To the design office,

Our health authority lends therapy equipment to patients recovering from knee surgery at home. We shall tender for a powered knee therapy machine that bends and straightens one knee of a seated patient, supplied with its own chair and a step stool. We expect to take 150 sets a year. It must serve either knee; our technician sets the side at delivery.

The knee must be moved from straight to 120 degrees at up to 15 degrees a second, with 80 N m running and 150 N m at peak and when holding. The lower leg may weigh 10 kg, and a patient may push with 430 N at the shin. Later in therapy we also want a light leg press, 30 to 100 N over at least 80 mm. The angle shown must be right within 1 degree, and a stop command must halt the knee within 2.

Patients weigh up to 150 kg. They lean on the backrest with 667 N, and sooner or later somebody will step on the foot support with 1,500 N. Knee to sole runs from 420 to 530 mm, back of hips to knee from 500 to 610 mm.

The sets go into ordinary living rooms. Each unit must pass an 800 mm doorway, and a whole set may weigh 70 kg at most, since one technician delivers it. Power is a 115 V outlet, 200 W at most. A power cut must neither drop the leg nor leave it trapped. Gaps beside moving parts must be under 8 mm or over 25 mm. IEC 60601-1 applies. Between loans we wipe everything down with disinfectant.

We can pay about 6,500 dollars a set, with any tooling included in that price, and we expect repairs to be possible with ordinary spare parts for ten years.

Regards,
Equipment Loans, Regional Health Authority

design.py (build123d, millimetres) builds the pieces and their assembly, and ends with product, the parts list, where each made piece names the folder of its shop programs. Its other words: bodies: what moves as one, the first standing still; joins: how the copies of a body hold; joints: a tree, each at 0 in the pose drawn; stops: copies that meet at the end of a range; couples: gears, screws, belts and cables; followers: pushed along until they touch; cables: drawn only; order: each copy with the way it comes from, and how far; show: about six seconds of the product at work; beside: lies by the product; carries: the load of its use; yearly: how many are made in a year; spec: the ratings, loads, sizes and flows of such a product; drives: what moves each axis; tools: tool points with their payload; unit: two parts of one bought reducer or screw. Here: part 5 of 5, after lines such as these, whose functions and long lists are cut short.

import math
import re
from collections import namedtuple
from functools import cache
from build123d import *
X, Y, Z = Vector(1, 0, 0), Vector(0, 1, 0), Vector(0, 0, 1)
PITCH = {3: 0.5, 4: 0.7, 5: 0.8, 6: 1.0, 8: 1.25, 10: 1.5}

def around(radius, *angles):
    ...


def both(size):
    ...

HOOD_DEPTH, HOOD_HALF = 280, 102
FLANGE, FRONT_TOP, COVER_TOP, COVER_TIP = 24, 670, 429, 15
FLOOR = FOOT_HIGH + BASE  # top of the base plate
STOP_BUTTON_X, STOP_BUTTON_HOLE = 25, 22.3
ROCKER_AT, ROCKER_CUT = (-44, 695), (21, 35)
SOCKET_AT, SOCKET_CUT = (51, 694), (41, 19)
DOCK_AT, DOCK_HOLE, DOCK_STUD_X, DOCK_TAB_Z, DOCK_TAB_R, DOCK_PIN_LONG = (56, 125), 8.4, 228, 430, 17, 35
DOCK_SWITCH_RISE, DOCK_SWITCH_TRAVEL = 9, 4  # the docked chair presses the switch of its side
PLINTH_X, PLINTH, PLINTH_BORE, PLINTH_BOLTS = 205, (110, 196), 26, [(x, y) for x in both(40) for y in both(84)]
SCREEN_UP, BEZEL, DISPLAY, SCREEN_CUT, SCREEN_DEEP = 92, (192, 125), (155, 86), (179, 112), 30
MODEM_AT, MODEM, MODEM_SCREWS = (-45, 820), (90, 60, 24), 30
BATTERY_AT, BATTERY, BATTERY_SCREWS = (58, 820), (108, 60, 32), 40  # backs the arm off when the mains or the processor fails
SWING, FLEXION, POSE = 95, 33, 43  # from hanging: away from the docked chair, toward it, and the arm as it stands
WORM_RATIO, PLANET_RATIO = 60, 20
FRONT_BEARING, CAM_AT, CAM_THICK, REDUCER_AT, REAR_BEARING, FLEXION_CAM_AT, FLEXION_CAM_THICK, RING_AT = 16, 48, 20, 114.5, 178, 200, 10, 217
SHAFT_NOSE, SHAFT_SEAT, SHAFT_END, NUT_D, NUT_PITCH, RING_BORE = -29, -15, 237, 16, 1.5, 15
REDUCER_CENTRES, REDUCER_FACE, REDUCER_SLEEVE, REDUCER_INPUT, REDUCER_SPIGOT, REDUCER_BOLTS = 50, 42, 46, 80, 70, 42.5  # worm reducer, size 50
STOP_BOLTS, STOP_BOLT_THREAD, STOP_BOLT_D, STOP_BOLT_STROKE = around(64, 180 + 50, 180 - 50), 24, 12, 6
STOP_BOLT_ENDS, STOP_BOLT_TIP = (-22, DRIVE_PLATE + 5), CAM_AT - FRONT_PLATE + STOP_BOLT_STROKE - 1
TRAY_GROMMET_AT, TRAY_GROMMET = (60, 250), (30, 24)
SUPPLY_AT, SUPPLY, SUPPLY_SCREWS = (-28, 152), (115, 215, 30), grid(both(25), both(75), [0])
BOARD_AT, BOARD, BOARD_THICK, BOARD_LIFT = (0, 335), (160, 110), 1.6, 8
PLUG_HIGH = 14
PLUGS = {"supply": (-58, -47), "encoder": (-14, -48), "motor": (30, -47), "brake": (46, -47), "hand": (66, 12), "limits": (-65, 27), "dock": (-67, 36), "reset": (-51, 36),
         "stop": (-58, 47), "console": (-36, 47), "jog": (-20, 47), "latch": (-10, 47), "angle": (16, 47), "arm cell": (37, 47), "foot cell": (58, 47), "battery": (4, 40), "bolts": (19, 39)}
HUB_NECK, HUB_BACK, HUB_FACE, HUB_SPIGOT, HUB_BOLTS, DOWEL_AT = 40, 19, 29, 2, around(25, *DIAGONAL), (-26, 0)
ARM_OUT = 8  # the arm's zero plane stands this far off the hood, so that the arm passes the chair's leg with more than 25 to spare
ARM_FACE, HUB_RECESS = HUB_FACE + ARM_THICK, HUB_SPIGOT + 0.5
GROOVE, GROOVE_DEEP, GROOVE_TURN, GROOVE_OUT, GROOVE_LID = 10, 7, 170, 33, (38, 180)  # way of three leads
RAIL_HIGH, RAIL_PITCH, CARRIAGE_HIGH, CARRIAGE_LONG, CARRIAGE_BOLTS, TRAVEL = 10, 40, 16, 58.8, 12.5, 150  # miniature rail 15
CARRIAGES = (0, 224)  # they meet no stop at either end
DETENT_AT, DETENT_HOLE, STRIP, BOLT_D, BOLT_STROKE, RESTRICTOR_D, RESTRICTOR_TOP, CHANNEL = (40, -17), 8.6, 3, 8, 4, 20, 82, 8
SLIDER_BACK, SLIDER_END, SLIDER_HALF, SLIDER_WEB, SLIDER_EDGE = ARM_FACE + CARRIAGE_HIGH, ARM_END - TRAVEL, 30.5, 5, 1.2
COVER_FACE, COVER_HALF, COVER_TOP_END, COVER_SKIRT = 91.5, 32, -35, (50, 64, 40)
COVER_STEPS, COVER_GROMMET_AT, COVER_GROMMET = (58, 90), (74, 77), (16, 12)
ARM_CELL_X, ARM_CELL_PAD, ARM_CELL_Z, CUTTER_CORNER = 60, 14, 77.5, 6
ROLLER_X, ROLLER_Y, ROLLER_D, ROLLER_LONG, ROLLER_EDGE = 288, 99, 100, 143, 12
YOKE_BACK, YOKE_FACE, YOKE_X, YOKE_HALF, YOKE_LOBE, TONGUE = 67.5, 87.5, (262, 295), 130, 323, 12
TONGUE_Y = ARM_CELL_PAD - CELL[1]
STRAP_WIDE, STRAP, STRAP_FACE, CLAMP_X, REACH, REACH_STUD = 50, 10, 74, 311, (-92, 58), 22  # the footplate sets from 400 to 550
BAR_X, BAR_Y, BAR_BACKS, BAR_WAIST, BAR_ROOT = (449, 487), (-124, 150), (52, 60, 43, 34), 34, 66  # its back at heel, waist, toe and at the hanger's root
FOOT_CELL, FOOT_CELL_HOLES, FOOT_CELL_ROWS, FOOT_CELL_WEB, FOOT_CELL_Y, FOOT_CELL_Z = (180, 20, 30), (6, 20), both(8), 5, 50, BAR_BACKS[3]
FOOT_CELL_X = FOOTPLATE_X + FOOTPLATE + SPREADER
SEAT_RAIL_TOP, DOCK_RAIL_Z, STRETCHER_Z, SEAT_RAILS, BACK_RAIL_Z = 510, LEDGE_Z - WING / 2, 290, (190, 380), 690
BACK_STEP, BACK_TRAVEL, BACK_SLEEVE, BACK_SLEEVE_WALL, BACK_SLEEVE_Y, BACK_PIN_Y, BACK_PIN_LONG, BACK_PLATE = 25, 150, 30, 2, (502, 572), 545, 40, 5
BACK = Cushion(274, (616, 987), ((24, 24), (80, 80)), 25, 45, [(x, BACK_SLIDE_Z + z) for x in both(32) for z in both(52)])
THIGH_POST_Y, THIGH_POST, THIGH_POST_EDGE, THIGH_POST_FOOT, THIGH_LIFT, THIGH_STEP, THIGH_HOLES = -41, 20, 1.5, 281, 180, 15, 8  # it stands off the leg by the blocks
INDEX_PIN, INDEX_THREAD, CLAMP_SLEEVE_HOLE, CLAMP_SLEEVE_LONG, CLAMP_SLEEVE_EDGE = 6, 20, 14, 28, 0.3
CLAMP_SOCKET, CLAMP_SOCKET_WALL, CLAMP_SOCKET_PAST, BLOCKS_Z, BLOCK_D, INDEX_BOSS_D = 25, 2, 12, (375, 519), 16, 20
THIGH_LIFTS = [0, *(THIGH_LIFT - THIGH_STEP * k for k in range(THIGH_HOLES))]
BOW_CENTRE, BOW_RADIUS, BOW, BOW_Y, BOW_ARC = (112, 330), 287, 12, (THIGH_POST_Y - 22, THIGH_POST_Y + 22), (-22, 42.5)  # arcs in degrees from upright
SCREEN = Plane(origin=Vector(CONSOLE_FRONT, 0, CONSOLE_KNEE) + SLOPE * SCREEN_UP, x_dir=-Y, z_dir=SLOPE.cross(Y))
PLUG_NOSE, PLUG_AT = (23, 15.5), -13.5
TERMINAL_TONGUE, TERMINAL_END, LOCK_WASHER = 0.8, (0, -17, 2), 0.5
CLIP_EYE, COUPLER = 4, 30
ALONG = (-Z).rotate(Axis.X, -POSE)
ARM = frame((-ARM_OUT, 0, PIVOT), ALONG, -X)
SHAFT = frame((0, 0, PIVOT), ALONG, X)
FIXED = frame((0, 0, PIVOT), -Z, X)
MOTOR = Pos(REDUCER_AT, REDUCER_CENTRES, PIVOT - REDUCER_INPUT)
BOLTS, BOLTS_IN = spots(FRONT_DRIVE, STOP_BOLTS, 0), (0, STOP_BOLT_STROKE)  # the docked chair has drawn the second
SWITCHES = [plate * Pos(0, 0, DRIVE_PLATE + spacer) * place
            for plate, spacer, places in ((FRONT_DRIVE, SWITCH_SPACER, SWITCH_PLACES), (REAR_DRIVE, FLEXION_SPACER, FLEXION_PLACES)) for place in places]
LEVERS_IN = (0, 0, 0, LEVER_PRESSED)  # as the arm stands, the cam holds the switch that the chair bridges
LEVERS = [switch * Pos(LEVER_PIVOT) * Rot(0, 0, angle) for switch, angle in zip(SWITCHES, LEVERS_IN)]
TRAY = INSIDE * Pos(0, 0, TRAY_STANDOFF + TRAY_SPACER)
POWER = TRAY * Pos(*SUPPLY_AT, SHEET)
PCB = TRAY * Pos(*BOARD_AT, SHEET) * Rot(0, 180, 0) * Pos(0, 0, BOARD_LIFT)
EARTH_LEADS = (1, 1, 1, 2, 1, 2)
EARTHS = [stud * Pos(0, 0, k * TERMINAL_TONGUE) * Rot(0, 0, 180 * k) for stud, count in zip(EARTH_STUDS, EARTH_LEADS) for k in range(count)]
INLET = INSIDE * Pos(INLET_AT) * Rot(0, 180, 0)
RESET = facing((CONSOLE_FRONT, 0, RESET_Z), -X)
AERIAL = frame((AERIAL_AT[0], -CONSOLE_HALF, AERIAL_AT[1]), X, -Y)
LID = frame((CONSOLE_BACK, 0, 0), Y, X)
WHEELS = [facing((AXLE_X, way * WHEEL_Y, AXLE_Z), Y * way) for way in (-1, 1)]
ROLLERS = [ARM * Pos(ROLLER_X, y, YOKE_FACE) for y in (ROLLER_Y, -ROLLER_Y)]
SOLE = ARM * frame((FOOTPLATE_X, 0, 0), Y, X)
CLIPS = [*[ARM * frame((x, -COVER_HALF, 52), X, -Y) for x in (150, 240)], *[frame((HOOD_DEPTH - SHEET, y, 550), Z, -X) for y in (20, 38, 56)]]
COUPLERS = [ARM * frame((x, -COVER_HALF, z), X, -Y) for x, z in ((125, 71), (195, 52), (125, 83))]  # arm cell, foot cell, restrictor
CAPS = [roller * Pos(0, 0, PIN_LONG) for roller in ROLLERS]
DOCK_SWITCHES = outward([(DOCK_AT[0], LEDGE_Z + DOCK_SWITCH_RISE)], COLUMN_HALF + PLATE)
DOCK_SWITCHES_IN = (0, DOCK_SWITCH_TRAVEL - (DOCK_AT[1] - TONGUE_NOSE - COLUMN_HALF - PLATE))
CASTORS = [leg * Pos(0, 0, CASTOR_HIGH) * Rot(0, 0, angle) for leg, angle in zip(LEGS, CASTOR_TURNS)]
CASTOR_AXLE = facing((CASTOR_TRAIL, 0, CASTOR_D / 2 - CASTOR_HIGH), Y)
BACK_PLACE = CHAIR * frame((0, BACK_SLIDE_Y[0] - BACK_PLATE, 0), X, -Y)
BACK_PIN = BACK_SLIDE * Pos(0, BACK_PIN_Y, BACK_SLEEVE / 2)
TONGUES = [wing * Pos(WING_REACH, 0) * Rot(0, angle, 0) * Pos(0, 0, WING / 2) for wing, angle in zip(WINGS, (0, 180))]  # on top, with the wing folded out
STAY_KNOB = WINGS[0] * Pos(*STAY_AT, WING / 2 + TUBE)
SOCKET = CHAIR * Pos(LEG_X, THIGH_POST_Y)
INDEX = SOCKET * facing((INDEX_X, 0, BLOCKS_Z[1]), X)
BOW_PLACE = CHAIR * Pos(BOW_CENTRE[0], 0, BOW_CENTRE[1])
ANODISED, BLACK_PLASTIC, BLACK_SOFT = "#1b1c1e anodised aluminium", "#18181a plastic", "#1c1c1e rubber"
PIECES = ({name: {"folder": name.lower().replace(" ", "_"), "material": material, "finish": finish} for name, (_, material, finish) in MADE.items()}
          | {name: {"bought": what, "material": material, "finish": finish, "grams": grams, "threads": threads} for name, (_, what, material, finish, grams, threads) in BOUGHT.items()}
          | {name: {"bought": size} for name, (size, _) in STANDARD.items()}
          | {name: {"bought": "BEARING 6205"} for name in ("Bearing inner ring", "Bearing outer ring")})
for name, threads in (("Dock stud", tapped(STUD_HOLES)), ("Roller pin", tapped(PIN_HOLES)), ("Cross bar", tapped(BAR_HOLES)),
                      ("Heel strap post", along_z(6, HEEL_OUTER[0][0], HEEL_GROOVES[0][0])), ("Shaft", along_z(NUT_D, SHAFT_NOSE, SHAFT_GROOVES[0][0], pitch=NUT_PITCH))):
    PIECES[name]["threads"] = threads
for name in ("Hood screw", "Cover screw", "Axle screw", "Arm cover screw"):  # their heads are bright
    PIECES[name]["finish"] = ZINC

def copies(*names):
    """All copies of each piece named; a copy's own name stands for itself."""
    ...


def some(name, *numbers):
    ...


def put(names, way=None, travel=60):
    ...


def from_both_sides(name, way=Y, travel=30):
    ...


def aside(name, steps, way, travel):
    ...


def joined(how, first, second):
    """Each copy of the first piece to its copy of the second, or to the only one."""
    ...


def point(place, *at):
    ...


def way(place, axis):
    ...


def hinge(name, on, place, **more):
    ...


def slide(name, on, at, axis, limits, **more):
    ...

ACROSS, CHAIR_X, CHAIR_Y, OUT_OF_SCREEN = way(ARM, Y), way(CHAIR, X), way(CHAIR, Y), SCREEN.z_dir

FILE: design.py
def side_steps(k, out):
    return aside(f"side {k}", [put(f"Column side-{k}"), put(some("Hood standoff", *range(5 * k - 4, 5 * k + 1)), -out), put(some("Drive rest", 2 * k - 1, 2 * k), out, 15)], out, 30)


def earth_steps(k, out):
    first = sum(EARTH_LEADS[:k - 1]) + 1
    terminals = some("Earth terminal", *range(first, first + EARTH_LEADS[k - 1]))
    return [put(name, out, 20) for name in (*terminals, f"Earth lock washer-{k}", f"Earth nut-{k}")]


def wing_steps(k, out):
    """The wing comes to its rail on the halves that carry the knobs; the other halves close the rings."""
    near, far = ((4 * k - 3, 4 * k - 2), (4 * k - 1, 4 * k))
    wing = [put(f"Dock wing-{k}"), put(f"Dock tongue-{k}", way(TONGUES[k - 1], Z)), put(some("Wing ring", *near), out)]
    return [*aside(f"wing {k}", wing, out, 30), put(some("Wing ring", *far), -out, 30), put(some("Wing knob", 2 * k - 1, 2 * k), out, 14),
            put(some("Ring screw", *near), out, 35), put(some("Ring screw", *far), -out, 35)]


def side_frame_steps(leg):
    pair = (2 * leg - 1, 2 * leg)
    return [put(f"Armrest leg-{leg}"), put(some("Pad sleeve", *pair), Z), put(some("Clamp sleeve", *pair), -CHAIR_Y), put([f"Side rail-{leg}", f"Dock rail-{leg}"], CHAIR_Y),
            put(f"Back post-{leg}", CHAIR_Y), put(some("Castor insert", *pair), -Z)]


def cushion_steps(name, nuts, out):
    return [put(f"{name} board"), put(some("Tee nut", *nuts), out), put(f"{name} foam", out), put(f"{name} cover", out)]


def roller_steps(k):
    return aside(f"roller {k}", [put(f"Roller core-{k}"), put(f"Roller bush-{2 * k - 1}", X), put(f"Roller bush-{2 * k}", -X), put(f"Roller foam-{k}", -X, 150)], -X, 150)


def switch_steps(*numbers):
    return [put([f"Limit switch-{k}", f"Limit lever-{k}"], X) for k in numbers]


ORDER = [
    put("Base"), put("Floor pan", Z), put("Column front", Z), *side_steps(1, -Y), *side_steps(2, Y), *aside("back wall", [put("Column back"), put("Earth stud-2", X)], X, 60),
    put("Dock brace", Z, 360), put("Gusset", Z), put("Front ledge", -Y), put("Rear ledge", Y),
    *from_both_sides("Dock tab"), *from_both_sides("Axle bracket"), put("Dock stud", Z, 10), put("Stud screw", -Z, 20),
    *[put([f"Dock switch-{k}", f"Dock switch plunger-{k}"], inside, 20) for k, inside in ((1, Y), (2, -Y))],
    *earth_steps(2, -X), put(some("Cable clip", 3, 4, 5), -X, 20), put("Rubber foot", -Z, 20), put("Foot nut", Z, 15),
    *aside("drive", [
        put("Shaft"), put("Reducer key", ALONG, 20), put("Cam", X, 190), put("Cam set screw", ALONG, 25),
        *aside("front plate", [
            put("Front drive plate"), *aside("front bearing", [put("Bearing housing-1"), put(["Bearing inner ring", "Bearing outer ring"], X), put("Bearing shim", X), put("Housing circlip-1", X)], -X, 30),
            put("Front housing screw", -X), put("Stop post", X), put("Stop screw", -X), put("Stop buffer", X), put("Switch spacer", X),
            *switch_steps(1, 2), put("Switch screw", X), *[put([f"Stop bolt-{k}", f"Stop bolt pin-{k}"], X) for k in (1, 2)],
            put("Drive pillar", X, 20), put(some("Pillar washer", 1, 2, 3), -X), put(some("Pillar screw", 1, 2, 3), -X)], -X, 220),
        put("Shaft spacer-1", -X), put("Hub key", ALONG, 20), put(["Reducer case", "Reducer wheel", "Reducer worm"], X, 180), put("Reducer circlip", X, 80),
        *aside("torque arm", [put("Torque arm"), put("Torque bush", X)], X, 90), put("Torque arm screw", X),
        put("Rear drive plate", X, 80), put(some("Pillar washer", 4, 5, 6), X), put(some("Pillar screw", 4, 5, 6), X),
        *aside("rear bearing", [put("Bearing housing-2"), put(["Rear bearing inner ring", "Rear bearing outer ring"], -X), put("Housing circlip-2", -X)], X, 80),
        put("Rear housing screw", X), put("Shaft circlip", X, 50), put("Flexion cam", X, 45), put("Flexion set screw", ALONG, 15),
        put("Flexion switch spacer", X), *switch_steps(3, 4), put("Flexion switch screw", X),
        put("Reader bracket", X), put("Reader bracket screw", X), put("Angle ring", X, 30), put("Ring set screw-1", ALONG, 15), put("Ring set screw-2", way(SHAFT, Y), 15), put("Angle reader", X), put("Reader screw", X),
        *aside("motor", [put(["Motor case", "Motor output", "Motor rotor"]), put(["Brake", "Brake disc"], -Z), put("Brake screw", -Z),
                         put(["Motor encoder", "Motor encoder disc"], -Z), put("Encoder screw", -Z)], -Z, 40),
        put("Motor screw", -Z, 25)], Z, 480),
    put("Drive shim", Z, 200), *from_both_sides("Drive bolt"), put("Axle", -Y, 360),
    {"group": "electrics", "steps": [
        put("Service cover"), *from_both_sides("Cover nut", -Y), put("Hatch nut", -X, 10), put(["Tray standoff", "Earth stud-3"], X), put("Mains inlet", X),
        *earth_steps(3, -X), put("Tray spacer", -X),
        *aside("tray", [put("Electrics plate"), put("Board standoff", -X), put("Earth stud-1", X), put("Earth stud-6", -X), put("Tray grommet", -X),
                        put(["Power supply", "Terminal cover"], -X), put("Supply screw", X),
                        put("Controller", X), put("Board screw", X), *earth_steps(1, -X)], -X, 60),
        put("Tray screw", -X)]},
    # the service cover, with supply and controller on it, tips back and lifts out past the axle
    put("@electrics", Z.rotate(Axis.Y, COVER_TIP), COVER_TOP) | {"turn": {"at": [HOOD_DEPTH, 0, FLOOR + 1], "axis": Y, "angle": COVER_TIP}},
    *from_both_sides("Cover screw"), *from_both_sides("Axle sleeve", travel=80),
    put(["Tyre-1", "Wheel rim-1"], -Y), put(["Tyre-2", "Wheel rim-2"], Y), *from_both_sides("Axle washer"), *from_both_sides("Axle screw"),
    {"group": "hood", "steps": [
        put("Deck"), put("Earth stud-4", Z), *from_both_sides("Hood side"), put("Handle backing", -Z), *from_both_sides("Handle"),
        *from_both_sides("Side wrap"), put("Front wrap", -X),
        put(["Stop button", "Stop button head"], Z), put("Stop button nut", -Z), put("Stop button contacts", -Z), put(["Jog switch", "Hand control socket"], -X), put("Plinth", Z),
        *aside("console", [
            put("Console shell"), put("Plinth nut", Z, 10), put("Earth stud-5", -Z), *aside("front cheek", [put("Console front cheek"), put(some("Console nut", 1, 2), -X, 10)], -Y, 40),
            *aside("rear cheek", [put("Console rear cheek"), put(some("Console nut", 3, 4), -X, 10)], Y, 40),
            put("Cable bush", Z, 20), *earth_steps(5, Z), put(["Touch panel", "Display"], OUT_OF_SCREEN), put("Screen bracket", -OUT_OF_SCREEN, 32), put("Screen screw", -OUT_OF_SCREEN, 12),
            put("Reset button", -X), put("Reset button nut", X, 20), put("Aerial", -Y), {"put": ["Aerial nut-1"], "path": [[0, 30, 0], [60, 0, 0]]},
            *aside("console back", [put("Console back"), put(["Modem", "Battery"], -X), put(["Modem screw", "Battery screw"], X)], X, 40), put("Console screw", X)], Z, 30),
        put("Plinth screw", -Z), *earth_steps(4, -Z)]},
    {"put": ["@hood"], "path": [[-40, 0, 0], [0, 0, 340]]}, *from_both_sides("Hood screw", travel=15),
    *aside("hub", [put("Hub"), put("Collar", X), put("Hub dowel", -X)], -X, 60), put("Hub washer", -X), put("Hub nut", -X),
    *aside("upper arm", [put("Upper arm"), put("Groove lid", X), put("Groove screw", X)], -X, 40),
    put("Hub screw", -X), put("Detent strip", -X), put("Strip screw", -X), put("Rail", -X), put("Rail screw", -X), put("Carriage-1", -ALONG, 70), put("Carriage-2", ALONG, 220),
    put("End stop", -X), put("End stop screw", -X),
    put("Slider", -X), put("Carriage screw", -X), put(["Restrictor", "Restrictor bolt"], -X), put("Load cell-1", -X), put("Cell screw", ACROSS),
    # the rods are turned into their lugs; then the block's screws draw it the last 10 against the gas springs
    *aside("springs", [put("Spring block"), *[put([f"Gas spring-{k}", f"Gas spring rod-{k}"], -ALONG, 20) for k in (1, 2)], put("Slide buffer", -ALONG, 170)], ALONG, 360),
    put("Spring block screw", ALONG),
    *aside("lower arm", [
        put("Roller yoke"), put("Roller pin", -X), put("Roller screw", X), *roller_steps(1), *roller_steps(2), put("Roller cap", -X),
        *aside("foot frame", [
            put("Cross bar"), put("Foot strap", -X), put("Strap screw", -X), put("Heel strap post", -ALONG), put("Hanger", ALONG), put("Foot cell", ALONG),
            put("Hanger screw", -ALONG, 85), put("Spreader", -X), put("Footplate", -X, 200), put(["Footplate screw", "Spreader screw"], -ALONG)], ALONG, 120),
        put("Reach knob", X)], -X, 80),
    put("Yoke screw", -ACROSS, 28), *aside("arm cover", [put("Arm cover"), put(["Grommet", "Cell coupler", "Restrictor coupler", *some("Cable clip", 1, 2)], -ACROSS)], -X, 60),
    put(some("Arm cover screw", 1, 2), -X), put(some("Arm cover screw", 3, 4, 5, 6), ACROSS),
    # only now, with hood and arm on, are their leads plugged into the controller, and the earth leads of column and hood screwed to the electrics plate
    *earth_steps(6, X), put("Hatch", X), put("Hatch screw", X),
    *aside("dock stay", [put("Dock stay"), put("Dock strut", -Z), put("Strut screw-2", Z)], Z, 40), put("Strut screw-1", Z, 20),
    *aside("chair", [
        *side_frame_steps(1), put("Cross rail", CHAIR_X), put("Back saddle", CHAIR_X, 330), *aside("left frame", side_frame_steps(2), CHAIR_X, 60),
        put(["Cushion tab", "Back sleeve"], Z), put("Tube plug", Z),
        *aside("clamp socket", [put("Clamp socket"), put("Clamp block", CHAIR_Y), put("Index boss", CHAIR_X)], -CHAIR_Y, 30), put("Clamp screw", CHAIR_Y, 42),
        # frame and wings are coated apart
        *wing_steps(1, -Z), *wing_steps(2, CHAIR_X),
        *[put([f"Castor {part}-{k}" for part in ("head", "fork", "wheel")], -Z, 20) for k in range(1, 5)],
        *aside("seat", [*cushion_steps("Seat", (1, 2, 3, 4), Z), put("Seat batten", -Z)], Z, 100), put("Cushion screw", -Z),
        *aside("back", [*cushion_steps("Back", (5, 6, 7, 8), -CHAIR_Y), *aside("back slide", [put("Back plate"), put("Back slide", CHAIR_Y)], CHAIR_Y, 30), put("Back screw", CHAIR_Y)], -CHAIR_Y, 210),
        put("Back pin", Z, 45), put("Arm pad", Z), put("Pad screw", -Z),
        *aside("thigh clamp", [put("Thigh post"), put("Thigh bow", Z), put("Thigh pad", -Z), put("Thigh strap", Z), put("Strap band", Z)], Z, 270),
        put(["Thigh knob body", "Thigh knob"], CHAIR_X, 30)], CHAIR_Y, 330),
    put("Dock pin", Z, 40), put("Stay knob", Z, 35), put("Cord plug", X), put(["Stool", "Stool tread"], Z),
]

# Screws of drive, arm and axle, the hub nut, the restrictor, the gas springs and the heel strap posts go in with medium thread locker.
JOINS = [
    *joined("weld", ["Floor pan", "Column front", "Column side", "Gusset", "Axle bracket"], "Base"), *joined("weld", "Column side", "Column front"), *joined("weld", "Column side", "Column back"),
    *joined("weld", ["Front ledge", "Rear ledge"], "Column side"), *joined("weld", "Dock tab", ["Front ledge", "Rear ledge"]),
    *joined("weld", "Axle bracket", "Column side"), *joined("weld", "Column side", "Dock brace"),
    *joined("press", "Hood standoff", "Column side"), *joined("press", "Drive rest", "Column side"),
    *joined("press", "Earth stud", ["Electrics plate", "Column back", "Service cover", "Deck", "Console shell", "Electrics plate"]),
    *joined("weld", "Hood side", "Deck"), *joined("weld", "Handle", "Hood side"), *joined("weld", "Handle backing", "Hood side"), *joined("weld", "Handle backing", "Deck"),
    *joined("glue", "Side wrap", "Hood side"), *joined("glue", "Front wrap", "Deck"),
    *joined("glue", "Display", "Touch panel"),

    *joined("snap", ["Jog switch", "Hand control socket"], "Deck"), *joined("snap", "Mains inlet", "Service cover"),
    *joined("press", "Cord plug", "Mains inlet"),  # the cord is detachable: its contacts hold it, and a pull unplugs it
    *joined("press", ["Tray standoff", "Cover nut", "Hatch nut"], "Service cover"), *joined("press", "Board standoff", "Electrics plate"), *joined("snap", "Tray grommet", "Electrics plate"),
    *joined("weld", ["Console front cheek", "Console rear cheek"], "Console shell"), *joined("press", "Plinth nut", "Console shell"),
    *joined("press", "Console nut", ["Console front cheek", "Console rear cheek"]),
    *joined("press", ["Bearing inner ring", "Rear bearing inner ring", "Hub key", "Reducer key"], "Shaft"), *joined("snap", "Housing circlip", "Bearing housing"),
    *joined("snap", ["Shaft circlip", "Reducer circlip"], "Shaft"), *joined("press", "Torque bush", "Torque arm"),
    *joined("glue", "Stop buffer", "Stop post"), *joined("press", ["Collar", "Hub dowel"], "Hub"), *joined("snap", "Grommet", "Arm cover"),
    *joined("glue", [*some("Cable clip", 1, 2), "Cell coupler", "Restrictor coupler"], "Arm cover"), *joined("glue", some("Cable clip", 3, 4, 5), "Column back"),
    *joined("press", "Cable bush", "Plinth"), *joined("glue", "Slide buffer", "Gas spring"),
    *joined("press", "Roller bush", "Roller core"), *joined("press", "Roller foam", "Roller core"),
    *[join for rail in ("Side rail", "Dock rail") for upright in ("Armrest leg", "Back post") for join in joined("weld", rail, upright)],
    *[[f"Cross rail-{rail}", f"{'Side rail' if rail < 3 else 'Back post'}-{side}", "weld"] for rail in range(1, 5) for side in (1, 2)],
    *joined("weld", "Cushion tab", some("Cross rail", 1, 2, 1, 2)), *joined("weld", "Pad sleeve", "Armrest leg"), *joined("weld", "Clamp sleeve", "Armrest leg"),
    *joined("weld", ["Back sleeve", "Back saddle"], "Cross rail-3"), *joined("weld", "Back saddle", "Back sleeve"),
    *joined("weld", "Back slide", "Back plate"), *joined("weld", "Dock tongue", "Dock wing"),
    *joined("weld", "Armrest leg", "Back post"), *joined("weld", "Castor insert", ["Armrest leg-1", "Back post-1", "Armrest leg-2", "Back post-2"]),
    *joined("press", "Tube plug", "Back post"), *joined("weld", ["Clamp block", "Index boss"], "Clamp socket"), *joined("press", "Tee nut", ["Seat board", "Back board"]),
    *joined("glue", ["Seat foam", "Seat cover", "Seat batten"], "Seat board"), *joined("glue", ["Back foam", "Back cover"], "Back board"),  # an upholsterer also staples the covers
    *joined("weld", "Thigh bow", "Thigh post"),
    *joined("glue", ["Thigh pad", "Thigh strap"], "Thigh bow"), *joined("sew", "Strap band", "Thigh strap"),  # pad and strap stay on the bow and are wiped there
]

BODIES = {
    "frame": ["Base-1"],
    "knee": copies("Shaft", "Hub key", "Reducer key", "Cam", "Cam set screw", "Flexion cam", "Flexion set screw", "Shaft spacer", "Shaft circlip", "Reducer circlip", "Bearing inner ring", "Rear bearing inner ring",
                   "Reducer wheel", "Angle ring", "Ring set screw", "Hub", "Collar", "Hub washer", "Hub nut", "Hub dowel", "Hub screw", "Upper arm", "Groove lid", "Groove screw", "Rail", "Rail screw",
                   "Detent strip", "Strip screw", "End stop", "End stop screw", "Spring block", "Spring block screw", "Gas spring", "Slide buffer"),
    "worm": copies("Reducer worm", "Motor output"),
    "rotor": copies("Motor rotor", "Brake disc", "Motor encoder disc"),
    "arm slide": copies("Slider", "Carriage", "Carriage screw", "Restrictor", "Gas spring rod", "Load cell-1", "Cell screw", "Arm cover", "Arm cover screw", "Grommet", "Cable clip-1", "Cable clip-2",
                        "Cell coupler", "Restrictor coupler", "Roller yoke", "Yoke screw", "Roller pin", "Roller screw", "Reach knob"),
    "restrictor": copies("Restrictor bolt"),
    "foot reach": copies("Cross bar", "Foot strap", "Strap screw", "Heel strap post", "Hanger", "Hanger screw", "Foot cell", "Spreader", "Footplate",
                         "Footplate screw", "Spreader screw"),
    **{f"roller {k}": [f"Roller core-{k}", f"Roller foam-{k}", *some("Roller bush", 2 * k - 1, 2 * k)] for k in (1, 2)},
    **{f"roller cap {k}": [f"Roller cap-{k}"] for k in (1, 2)},
    **{f"limit lever {k}": [f"Limit lever-{k}"] for k in range(1, 5)},
    **{f"dock switch {k}": [f"Dock switch plunger-{k}"] for k in (1, 2)},
    **{f"stop bolt {k}": [f"Stop bolt pin-{k}"] for k in (1, 2)},
    **{f"wheel {k}": [f"Wheel rim-{k}", f"Tyre-{k}"] for k in (1, 2)},
    "dock pin": ["Dock pin-1"], "stay knob": ["Stay knob-1"], "back pin": ["Back pin-1"], "thigh knob": ["Thigh knob-1"],
    "chair": copies("Armrest leg", "Back post", "Side rail", "Dock rail", "Cross rail", "Cushion tab", "Pad sleeve", "Clamp sleeve", "Back sleeve", "Back saddle", "Castor insert", "Castor head", "Tube plug",
                    "Arm pad", "Pad screw", "Seat board", "Seat foam", "Seat cover", "Seat batten", *some("Tee nut", 1, 2, 3, 4), "Cushion screw", "Dock wing", "Dock tongue", "Wing ring", "Wing knob",
                    "Ring screw", "Clamp socket", "Clamp block", "Index boss", "Clamp screw", "Thigh knob body"),
    "back": copies("Back slide", "Back plate", "Back screw", "Back board", "Back foam", "Back cover", *some("Tee nut", 5, 6, 7, 8)),
    "thigh clamp": copies("Thigh post", "Thigh bow", "Thigh pad", "Thigh strap", "Strap band"),
    **{f"castor {k}": [f"Castor fork-{k}"] for k in range(1, 5)},
    **{f"castor wheel {k}": [f"Castor wheel-{k}"] for k in range(1, 5)},
}

STAY_KNOB_OUT, CAP_OUT, PIN_OUT = 360 * 5, 360 * 7, 45
JOINTS = [
    # Knee angles of -5 to 123 with the chair on this side. Docked on the other side the range is the mirror image: the shaft itself turns SWING each way.
    hinge("knee", "frame", ARM, range=[-FLEXION - POSE, SWING - POSE]), hinge("worm", "frame", MOTOR), hinge("rotor", "frame", MOTOR),
    slide("arm slide", "knee", point(ARM, CARRIAGES[0], 0, SLIDER_BACK), ALONG, (0, TRAVEL), holds_by=["Restrictor bolt-1", "Detent strip-1"], after={"restrictor": BOLT_STROKE}),
    slide("restrictor", "arm slide", point(ARM, *DETENT_AT, ARM_FACE), -X, (0, BOLT_STROKE)),
    slide("foot reach", "arm slide", point(ARM, CLAMP_X, 0, STRAP_FACE), ALONG, REACH, holds_by=["Reach knob-1", "Foot strap-1"]),
    *[hinge(f"roller {k + 1}", "arm slide", place) for k, place in enumerate(ROLLERS)],  # with its cap off, each slides off its pin
    *[hinge(f"roller cap {k + 1}", "arm slide", place, range=[0, CAP_OUT], comes_out=True) | {"type": "screw", "pitch": PITCH[10]} for k, place in enumerate(CAPS)],
    *[hinge(f"limit lever {k + 1}", "frame", place, range=[-pressed, 16 - pressed]) for k, (place, pressed) in enumerate(zip(LEVERS, LEVERS_IN))],
    *[slide(f"dock switch {k + 1}", "frame", place.position, way(place, Z), (pressed - DOCK_SWITCH_TRAVEL, pressed)) for k, (place, pressed) in enumerate(zip(DOCK_SWITCHES, DOCK_SWITCHES_IN))],
    *[slide(f"stop bolt {k + 1}", "frame", place.position, X, (drawn - STOP_BOLT_STROKE, drawn), after={"knee": -POSE}) for k, (place, drawn) in enumerate(zip(BOLTS, BOLTS_IN))],
    *[hinge(f"wheel {k + 1}", "frame", place) for k, place in enumerate(WHEELS)],
    slide("dock pin", "frame", Vector(*DOCK_AT, DOCK_TAB_Z), Z, (0, PIN_OUT), loose=True),
    hinge("stay knob", "chair", STAY_KNOB, range=[0, STAY_KNOB_OUT], comes_out=True) | {"type": "screw", "pitch": PITCH[8]},
    slide("chair", "frame", Vector(*DOCK_AT, DOCK_RAIL_Z), CHAIR_Y, (0, 200), holds_by=["Dock pin-1", "Dock tongue-1"], comes_out=True, after={"dock pin": PIN_OUT, "stay knob": STAY_KNOB_OUT}),
    slide("back pin", "chair", BACK_PIN.position, Z, (0, PIN_OUT), loose=True),
    slide("back", "chair", BACK_PIN.position, -CHAIR_Y, (0, BACK_TRAVEL), holds_by=["Back pin-1", "Back slide-1"], comes_out=True, after={"back pin": PIN_OUT}),
    slide("thigh knob", "chair", INDEX.position, CHAIR_X, (0, INDEX_PIN)),
    slide("thigh clamp", "chair", point(SOCKET, 0, 0, BLOCKS_Z[1]), Z, (0, THIGH_LIFT), holds_by=["Thigh knob-1", "Thigh post-1"], comes_out=True, after={"thigh knob": INDEX_PIN}),
    *[hinge(f"castor {k + 1}", "chair", place) for k, place in enumerate(CASTORS)],
    *[hinge(f"castor wheel {k + 1}", f"castor {k + 1}", place * CASTOR_AXLE) for k, place in enumerate(CASTORS)],
]


def cable(d, finish, *through):
    """Points on the frame are (place, way) or a place alone; on another body its name comes first."""
    rows = [row if isinstance(row[0], str) else ("frame", *row) if not isinstance(row[0], (int, float)) else ("frame", row) for row in through]
    return {"d": d, "finish": finish, "through": [[body, *map(list, rest)] for body, *rest in rows]}


def lead(name, pin=0.0):
    """The first points of a cable that leaves its plug on the controller."""
    return [(point(PCB * Pos(PLUGS[name]), pin, 0, z), X) for z in (BOARD_THICK, PLUG_HIGH)]


def rising(name, bend, pin=0.0):
    """From a plug, up behind the hatch and over the electrics plate."""
    turned = point(PCB * Pos(PLUGS[name]), pin, bend, PLUG_HIGH + bend)
    return [*lead(name, pin), (turned, Z), ((turned.X, turned.Y, COVER_TOP), Z)]


def inward(name, y, z):
    """From a plug, down and through the grommet of the electrics plate, at this place in it."""
    start, eye = lead(name)[1][0], point(TRAY * Pos(TRAY_GROMMET_AT), -y, z, 0)
    return [*lead(name), ((start + eye) / 2 + X * 30, eye - start - X * (eye.X - start.X)), *[(eye + X * x, -X) for x in (12, -12)]]


def terminal(k):
    """The last points of a lead that comes up under the supply's terminal cover."""
    return [(point(POWER, 9.5 * (4 - k), y - SUPPLY[1] / 2, 23), Z) for y in (-2, 9)]


def on(body, place, at, direction):
    return (body, point(place, *at), way(place, direction).normalized())


def through_hub(y):
    """From behind the shaft, through its bore and along the groove of the upper arm."""
    level = HUB_FACE + GROOVE_DEEP - 2.4
    return [on("knee", ARM, *row) for row in (((0, y, -SHAFT_END - ARM_OUT), Z), ((0, y, -90), Z), ((0, y, -SHAFT_NOSE - ARM_OUT), Z), ((12, y, level), X), ((100, y, level), X),
                                            ((GROOVE_TURN - 8, y, level), X), *[((GROOVE_TURN + s + 0.7 * y, 0.7 * y - s, level), (1, -1, 0)) for s in (6, GROOVE_OUT)])]


def slide_loop(coupler, wide, z):
    """From the groove's mouth to a coupler, in a loop that follows the slide."""
    return [on("knee", ARM, (218 + wide, -58, 38), (0.3, -1, 0.2)), on("knee", ARM, (200, -84 - wide, 48), (-1, 0, 0.4)), on("arm slide", ARM, (168, -62 - wide, z - 12), (-0.7, 0.7, 0.4)),
            on("arm slide", coupler, (COUPLER / 2, 0, CLIP_EYE), -X)]


def into_slider(coupler, z):
    """From a coupler through the cover's grommet."""
    x = COVER_GROMMET_AT[0]
    return [on("arm slide", coupler, (-COUPLER / 2, 0, CLIP_EYE), -X), on("arm slide", ARM, (x + 12, -COVER_HALF - 14, z), -X),
            on("arm slide", ARM, (x, -COVER_HALF - 2, (z + COVER_GROMMET_AT[1]) / 2), Y)]


def inlet_tab(x):
    return (point(INLET, x, PLUG_AT, -32), -X)


def earth_end(k, leaving=False):
    return (point(EARTHS[k], *TERMINAL_END), way(EARTHS[k], -Y if leaving else Y))


def coil(first, second, start, end, y, z, radius, turns):
    """A coiled stretch of lead along the arm; its two halves hang on two bodies."""
    count = 4 * turns
    return [on(first if 2 * k <= count else second, ARM, (start + (end - start) * k / count, y + radius * cos, z + radius * sin), (0.6, -sin, cos))
            for k, (cos, sin) in enumerate(around(1, *range(0, 360 * turns + 1, 90)))]


def to_hatch_stud(k, y):
    """Down behind the hatch, at this place across it, to a terminal on the electrics plate."""
    end, inward = earth_end(k)
    return [((272, y, 400), -Z), ((270, y, 300), -Z), tuple(end - inward * 12 + Vector(12, 0, 10)), (end, inward)]


def clipped(body, clip):
    return on(body, clip, (0, 0, CLIP_EYE), X)


EARTH = "#8fb52a plastic"

# Rails. Mains 115 V 2.5 A: cord, inlet with two-pole switch, fuse and filter, then brown and blue wires to the supply; earth to the supply and to a stud each on plate, cover, column, hood and console.
#   24 V 8.8 A from the supply: controller plug "supply", fused 7.5 A. It feeds the touch panel and modem (0.4 A, plug "console") and, behind relays K1 and K2 in series, the motor bridge.
#   24 V 3 A control rail, from the supply or, while the jog switch is held, from the battery (plug "battery"): relays, brake, restrictor (0.2 A, plug "latch"), stop bolts (0.2 A, plug "bolts").
#   5 V 1 A from the controller's converter on that rail: processor, watchdog, comparators, bridge amplifiers, encoders.
# Motor 3.3 A, 5.5 A peak: H bridge, plug "motor". Brake 0.3 A: plug "brake", fed through contacts of its own on K1 and K2. Motor encoder: plug "encoder". Angle sensor: plug "angle".
# Load cells: one bridge amplifier each, plugs "arm cell" and "foot cell". Jog switch: "jog". Hand control: "hand". No plug fits another's socket.
# Each way of turning has its own permit, which passes that way's flexion and extension switch ("limits") and a comparator on the arm cell, set for the patient from 27 to 150 N m.
#   The pressed dock switch ("dock") bridges the flexion switch and draws the stop bolt of the way in which the leg straightens.
# K1 holds itself in through one contact of the stop button ("stop"). Without the processor, it drops out when the bridge drives a way that has no permit, at 5.5 A,
#   when a lead of the arm cell breaks, and when the watchdog runs out. The reset button ("reset") pulls it in if K2 has opened, and bridges nothing.
# K2 is fed through the stop button's other contact and the restrictor's switch, so that the arm turns only with the slide locked at home; the processor switches it and reads both relays back.
# While K1 is out, after a trip or without mains, the jog switch alone lifts the brake and backs the arm off, through a resistor and only in a way that has its permit.
# The arm's three leads end in plugs that pass the shaft's bore, and part at couplers on the arm's cover. The hood's leads, its earth too, hang free until the hood is on.
CABLES = [
    cable(7, BLACK_SOFT, (point(INLET, 0, PLUG_AT, 52), X), (400, -30, 85), ((470, 70, 3.5), (1, 0.6, 0)), ((555, 60, 3.5), (0.6, -1, 0)), ((655, -140, 3.5), (0.5, -1, 0))),
    cable(2.5, "brown plastic", inlet_tab(-7), ((212, -52, 95), -Z), (204, -44, 40), (200, -26, 28), *terminal(0)),
    cable(2.5, "blue plastic", inlet_tab(7), ((206, -62, 95), -Z), (196, -50, 36), (196, -20, 22), *terminal(1)),
    cable(2.5, EARTH, inlet_tab(0), ((196, -56, 95), -Z), (186, -44, 36), (188, -8, 22), *terminal(2)),
    cable(2.5, EARTH, inlet_tab(0), ((214, -56, 145), Z), earth_end(0)),
    cable(2.5, EARTH, earth_end(1, True), (272, 2, 428), *to_hatch_stud(6, 8)),
    cable(2.5, EARTH, earth_end(3, True), (262, -60, 742), (268, -36, 722), ((270, -20, 660), -Z), ((272, -16, 520), -Z), (272, 30, 470), (272, 62, 432), *to_hatch_stud(7, 66)),
    cable(2.5, EARTH, earth_end(4, True), (188, -52, 738), (196, -23, 726), ((PLINTH_X, -7, 742), Z), ((PLINTH_X, -7, 768), Z), (214, -20, 781), earth_end(5)),
    cable(2.5, EARTH, earth_end(2, True), (258, -58, 28), (230, -52, 22), (214, -38, 19), (211, -4, 22), *terminal(2)),
    cable(6, "red plastic", *inward("supply", -5, -4), (178, -45, 215), ((164, 54, 110), -Z), ((164, 56, 44), -Z), ((182, 56, 24), X), *terminal(7)),
    cable(6, BLACK_SOFT, *inward("motor", 5, -4), (180, -25, 275), (180, 42, 345), ((REDUCER_AT + 26.5, REDUCER_CENTRES, 362), -X)),
    cable(3, BLACK_SOFT, *inward("brake", -3, 5), (172, -30, 280), (166, 38, 318), ((REDUCER_AT + 23, REDUCER_CENTRES, 326), -X)),
    cable(3.5, "grey plastic", *inward("encoder", 3, 5), (168, -22, 266), (158, 38, 298), ((REDUCER_AT + 15, REDUCER_CENTRES, 306), -X)),
    *[cable(1.6, "grey plastic", *rising("limits", 26, 5 * k - 2.5 + pin), (240, y + 2 * pin, 480), ((150, y + 2 * pin, 490), -X), (72, rise + 2 * pin, 500), (point(switch, 15, 4 * pin, 5.2), -way(switch, X)))
      for k, (switch, y, rise) in enumerate(zip(SWITCHES[:2], (-50, -12), (-50, 20))) for pin in both(1.25)],
    *[cable(1.6, "grey plastic", *rising("limits", 26, 7.5 * side + pin), (250, 62 * side - 12 + 2 * pin, 505), ((234, 76 * side, 590 + 2 * pin), Z),
            (point(switch, 24, 4 * pin, 5.2) + X * 10, -X), (point(switch, 15, 4 * pin, 5.2), -way(switch, X)))
      for switch, side in zip(SWITCHES[2:], (-1, 1)) for pin in both(1.25)],
    *[cable(3.5, "grey plastic", *rising("dock", 18, 3.75 * side), (235, 8 * side - 60, 462), ((110, 16 * side - 30, 468), -X), (54, 22 * side, 452), (point(switch, 0, 0, -30), Y * side))
      for switch, side in zip(DOCK_SWITCHES, (-1, 1))],
    *[cable(1.6, "grey plastic", *rising("bolts", 18, 2.5 * side + pin), (232, 4 * side + pin - 72, 474), ((110, 4 * side + pin - 74, 480), -X), (32, 4 * side + pin - 70, 500),
            ((18, 56 * side + pin, 548), Z), ((bolt.position.X + STOP_BOLT_ENDS[0] + 4, bolt.position.Y + 6 * side + pin, 600), Z),
            (point(bolt, 0, 0, STOP_BOLT_ENDS[0] + 4) + Y * 2 * pin - Z * (STOP_BOLT_THREAD - 3) / 2, Z))
      for bolt, side in zip(BOLTS, (-1, 1)) for pin in both(1.25)],
    cable(4.5, BLACK_SOFT, *rising("angle", 14), (250, -8, 520), ((256, -14, 620), Z), (point(FIXED, -33, 0, RING_AT + 10), -X)),
    cable(5, "yellow plastic", *rising("stop", 15), (252, -62, 540), ((232, -64, 670), Z), ((170, -30, 714), -X), ((STOP_BUTTON_X + 10, 0, 714), -X)),
    cable(4, "grey plastic", *rising("jog", 12), (242, -42, 560), ((228, -50, 672), Z), ((175, -50, 706), -X), ((22, ROCKER_AT[0], 706), -X)),
    cable(4, "grey plastic", *rising("hand", 14), (246, 70, 540), ((228, 68, 672), Z), ((170, 62, 706), -X), ((60, 53, 705), -X), ((22, SOCKET_AT[0], 700), -X)),
    cable(6, "grey plastic", *rising("console", 18), ((246, -30, 640), Z), ((PLINTH_X, 0, 738), Z), ((PLINTH_X, 0, 770), Z), (228, 0, 808),
          (point(SCREEN.location, 0, -10, -SCREEN_DEEP), OUT_OF_SCREEN)),
    *[cable(1.6, "grey plastic", *rising("reset", 10, pin), ((258, pin - 46, 640), Z), (236, 8 + pin, 708), *[((PLINTH_X + pin, 7, z), Z) for z in (738, 768)], (188, 6 + 2 * pin, 782),
            (point(RESET, 0, 0, -18) + Y * 2 * pin, -X)) for pin in both(1)],
    cable(4, "blue plastic", (point(SCREEN.location, 80, 0, -SCREEN_DEEP), -OUT_OF_SCREEN), (232, -68, 835), (point(LID, *MODEM_AT, -MODEM[2]), X)),
    cable(4, "red plastic", *rising("battery", 26), (262, 8, 450), ((264, -2, 560), Z), ((262, 26, 680), Z), (232, 18, 716), *[((PLINTH_X + 7, 0, z), Z) for z in (738, 768)], (214, 30, 800),
          (point(LID, *BATTERY_AT, -BATTERY[2]), X)),
    cable(2.8, BLACK_SOFT, (point(LID, MODEM_AT[0] - MODEM[0] / 2, MODEM_AT[1] - 10, -12), -Y), (point(AERIAL, 0, 0, -9), -Y)),
    # the arm's leads twist between their clips and the shaft, and follow the slide in a loop; a coil follows the foot reach
    cable(3.5, "grey plastic", *rising("latch", 22), (266, 14, 490), clipped("frame", CLIPS[2]), *through_hub(3.1), *slide_loop(COUPLERS[2], 4, 83)),
    cable(3.5, "grey plastic", *into_slider(COUPLERS[2], 83),
          on("arm slide", ARM, (ARM_CELL_X + 4, -21, RESTRICTOR_TOP + 2.25), (-1, 0.3, 0.1)), on("arm slide", ARM, (DETENT_AT[0] + 6, DETENT_AT[1], RESTRICTOR_TOP + 1.75), -X)),
    cable(3, BLACK_SOFT, *rising("arm cell", 22), clipped("frame", CLIPS[3]), *through_hub(-0.25), *slide_loop(COUPLERS[0], 0, 71)),
    cable(3, BLACK_SOFT, *into_slider(COUPLERS[0], 71), on("arm slide", ARM, (COVER_GROMMET_AT[0], TONGUE_Y, 74), Y)),
    cable(3, "#5a1a1c plastic", *rising("foot cell", 22), clipped("frame", CLIPS[4]), *through_hub(-3.3),
          on("knee", ARM, (198, -62, 38), (-0.7, -0.7, 0.3)), on("arm slide", ARM, (140, -66, 46), -X), on("arm slide", ARM, (125, -51, 52), Y),
          clipped("arm slide", CLIPS[0]), on("arm slide", COUPLERS[1], (-COUPLER / 2, 0, CLIP_EYE), X)),
    cable(3, "#5a1a1c plastic", on("arm slide", COUPLERS[1], (COUPLER / 2, 0, CLIP_EYE), X), clipped("arm slide", CLIPS[1]), *coil("arm slide", "foot reach", 285, 400, -52, 46, 11, 3),
          on("foot reach", ARM, (425, -46, 48), X), on("foot reach", ARM, (BAR_X[1] + 4, -46, 49), X), on("foot reach", ARM, (FOOT_CELL_X + 6, -40, 58), (1, 0.6, 0.8)),
          on("foot reach", ARM, (FOOT_CELL_X + 10, -10, 72), Y), on("foot reach", ARM, (FOOT_CELL_X + 10, FOOT_CELL_Y - FOOT_CELL[2] / 2, 72), Y)),
]

product = {
    "name": "X10 knee rehabilitation machine",
    "yearly": 150,
    "pieces": PIECES,
    "bodies": BODIES,
    "joins": JOINS,
    "joints": JOINTS,
    "couples": [{"follows": "worm", "drive": "knee", "ratio": WORM_RATIO, "between": ["Reducer worm-1", "Reducer wheel-1"], "unit": True},
                {"follows": "rotor", "drive": "worm", "ratio": PLANET_RATIO, "between": ["Motor rotor-1", "Motor output-1"], "unit": True}],
    "followers": [*[{"joint": f"limit lever {k}", "between": [f"Limit lever-{k}", "Cam-1" if k < 3 else "Flexion cam-1"], "toward": -1} for k in range(1, 5)],
                  {"joint": "dock switch 2", "between": ["Dock switch plunger-2", "Dock tongue-1"], "toward": 1}],
    "stops": [{"joint": "arm slide", "at": 0, "between": ["Slider-1", "End stop-1"]}, {"joint": "arm slide", "at": TRAVEL, "between": ["Slider-1", "Slide buffer-1"]},
              *[{"joint": "foot reach", "at": end, "between": ["Foot strap-1", "Reach knob-1"]} for end in REACH]],
    # 0.19 N m at 3000 rpm through 1200 to 1 at 40 % is 91 N m; the peak is at 5.5 A, where the controller's comparator drops K1
    "drives": [{"joint": "knee", "by": ["Motor case-1", "Motor rotor-1"], "rated": 80, "peak": 150, "speed": 15, "brake": True}],
    "tools": [{"on": "Roller foam-2", "at": point(ARM, ROLLER_X, 0, YOKE_FACE + ROLLER_LONG / 2), "payload_kg": 10}],
    "carries": [{"on": ["Seat cover-1"], "newtons": 1500}],
    "beside": ["Stool-1", "Stool tread-1"],
    "cables": CABLES,
    "order": ORDER,
    "show": [{"move": {"thigh knob": INDEX_PIN}, "seconds": 0.1}, {"move": {"thigh clamp": THIGH_LIFT, "foot reach": REACH[0]}, "seconds": 0.6},
             {"move": {"thigh knob": 0, "restrictor": BOLT_STROKE}, "seconds": 0.1}, {"move": {"arm slide": -REACH[0]}, "seconds": 0.6}, {"move": {"arm slide": 0}, "seconds": 0.6},
             {"move": {"thigh knob": INDEX_PIN, "restrictor": 0}, "seconds": 0.1}, {"move": {"thigh clamp": THIGH_LIFTS[-3], "foot reach": 0}, "seconds": 0.5},
             {"move": {"thigh knob": 0, "knee": 47, "roller 1": 40, "roller 2": 40}, "seconds": 1},
             {"move": {"knee": -74, "roller 1": -60, "roller 2": -60}, "seconds": 1.8}, {"move": {"knee": 0, "roller 1": 0, "roller 2": 0}, "seconds": 1.1}],
    "spec": {"grams": 65000, "volts": 115, "watts": 200,
             "loads": [{"joint": "knee", "newton_metres": 150}, {"on": "Roller pin-1", "newtons": 430, "way": ACROSS},
                       {"on": "Footplate-1", "newtons": 1500, "way": ALONG, "at": point(SOLE, 0, YOKE_FACE + ROLLER_LONG / 2, 0)},  # the patient steps on it
                       # the leg is a lever about the hip: at the drive's peak the thigh lifts the bow with about twice the roller's force
                       {"on": "Thigh bow-1", "newtons": 1100, "way": Z, "at": point(BOW_PLACE * Rot(0, 4, 0), 0, THIGH_POST_Y, BOW_RADIUS)},
                       {"on": "Back cover-1", "newtons": 667, "way": CHAIR_Y, "at": point(BACK_PLACE, 0, BACK.ends[1] - 40, BACK.thick)}]},
}
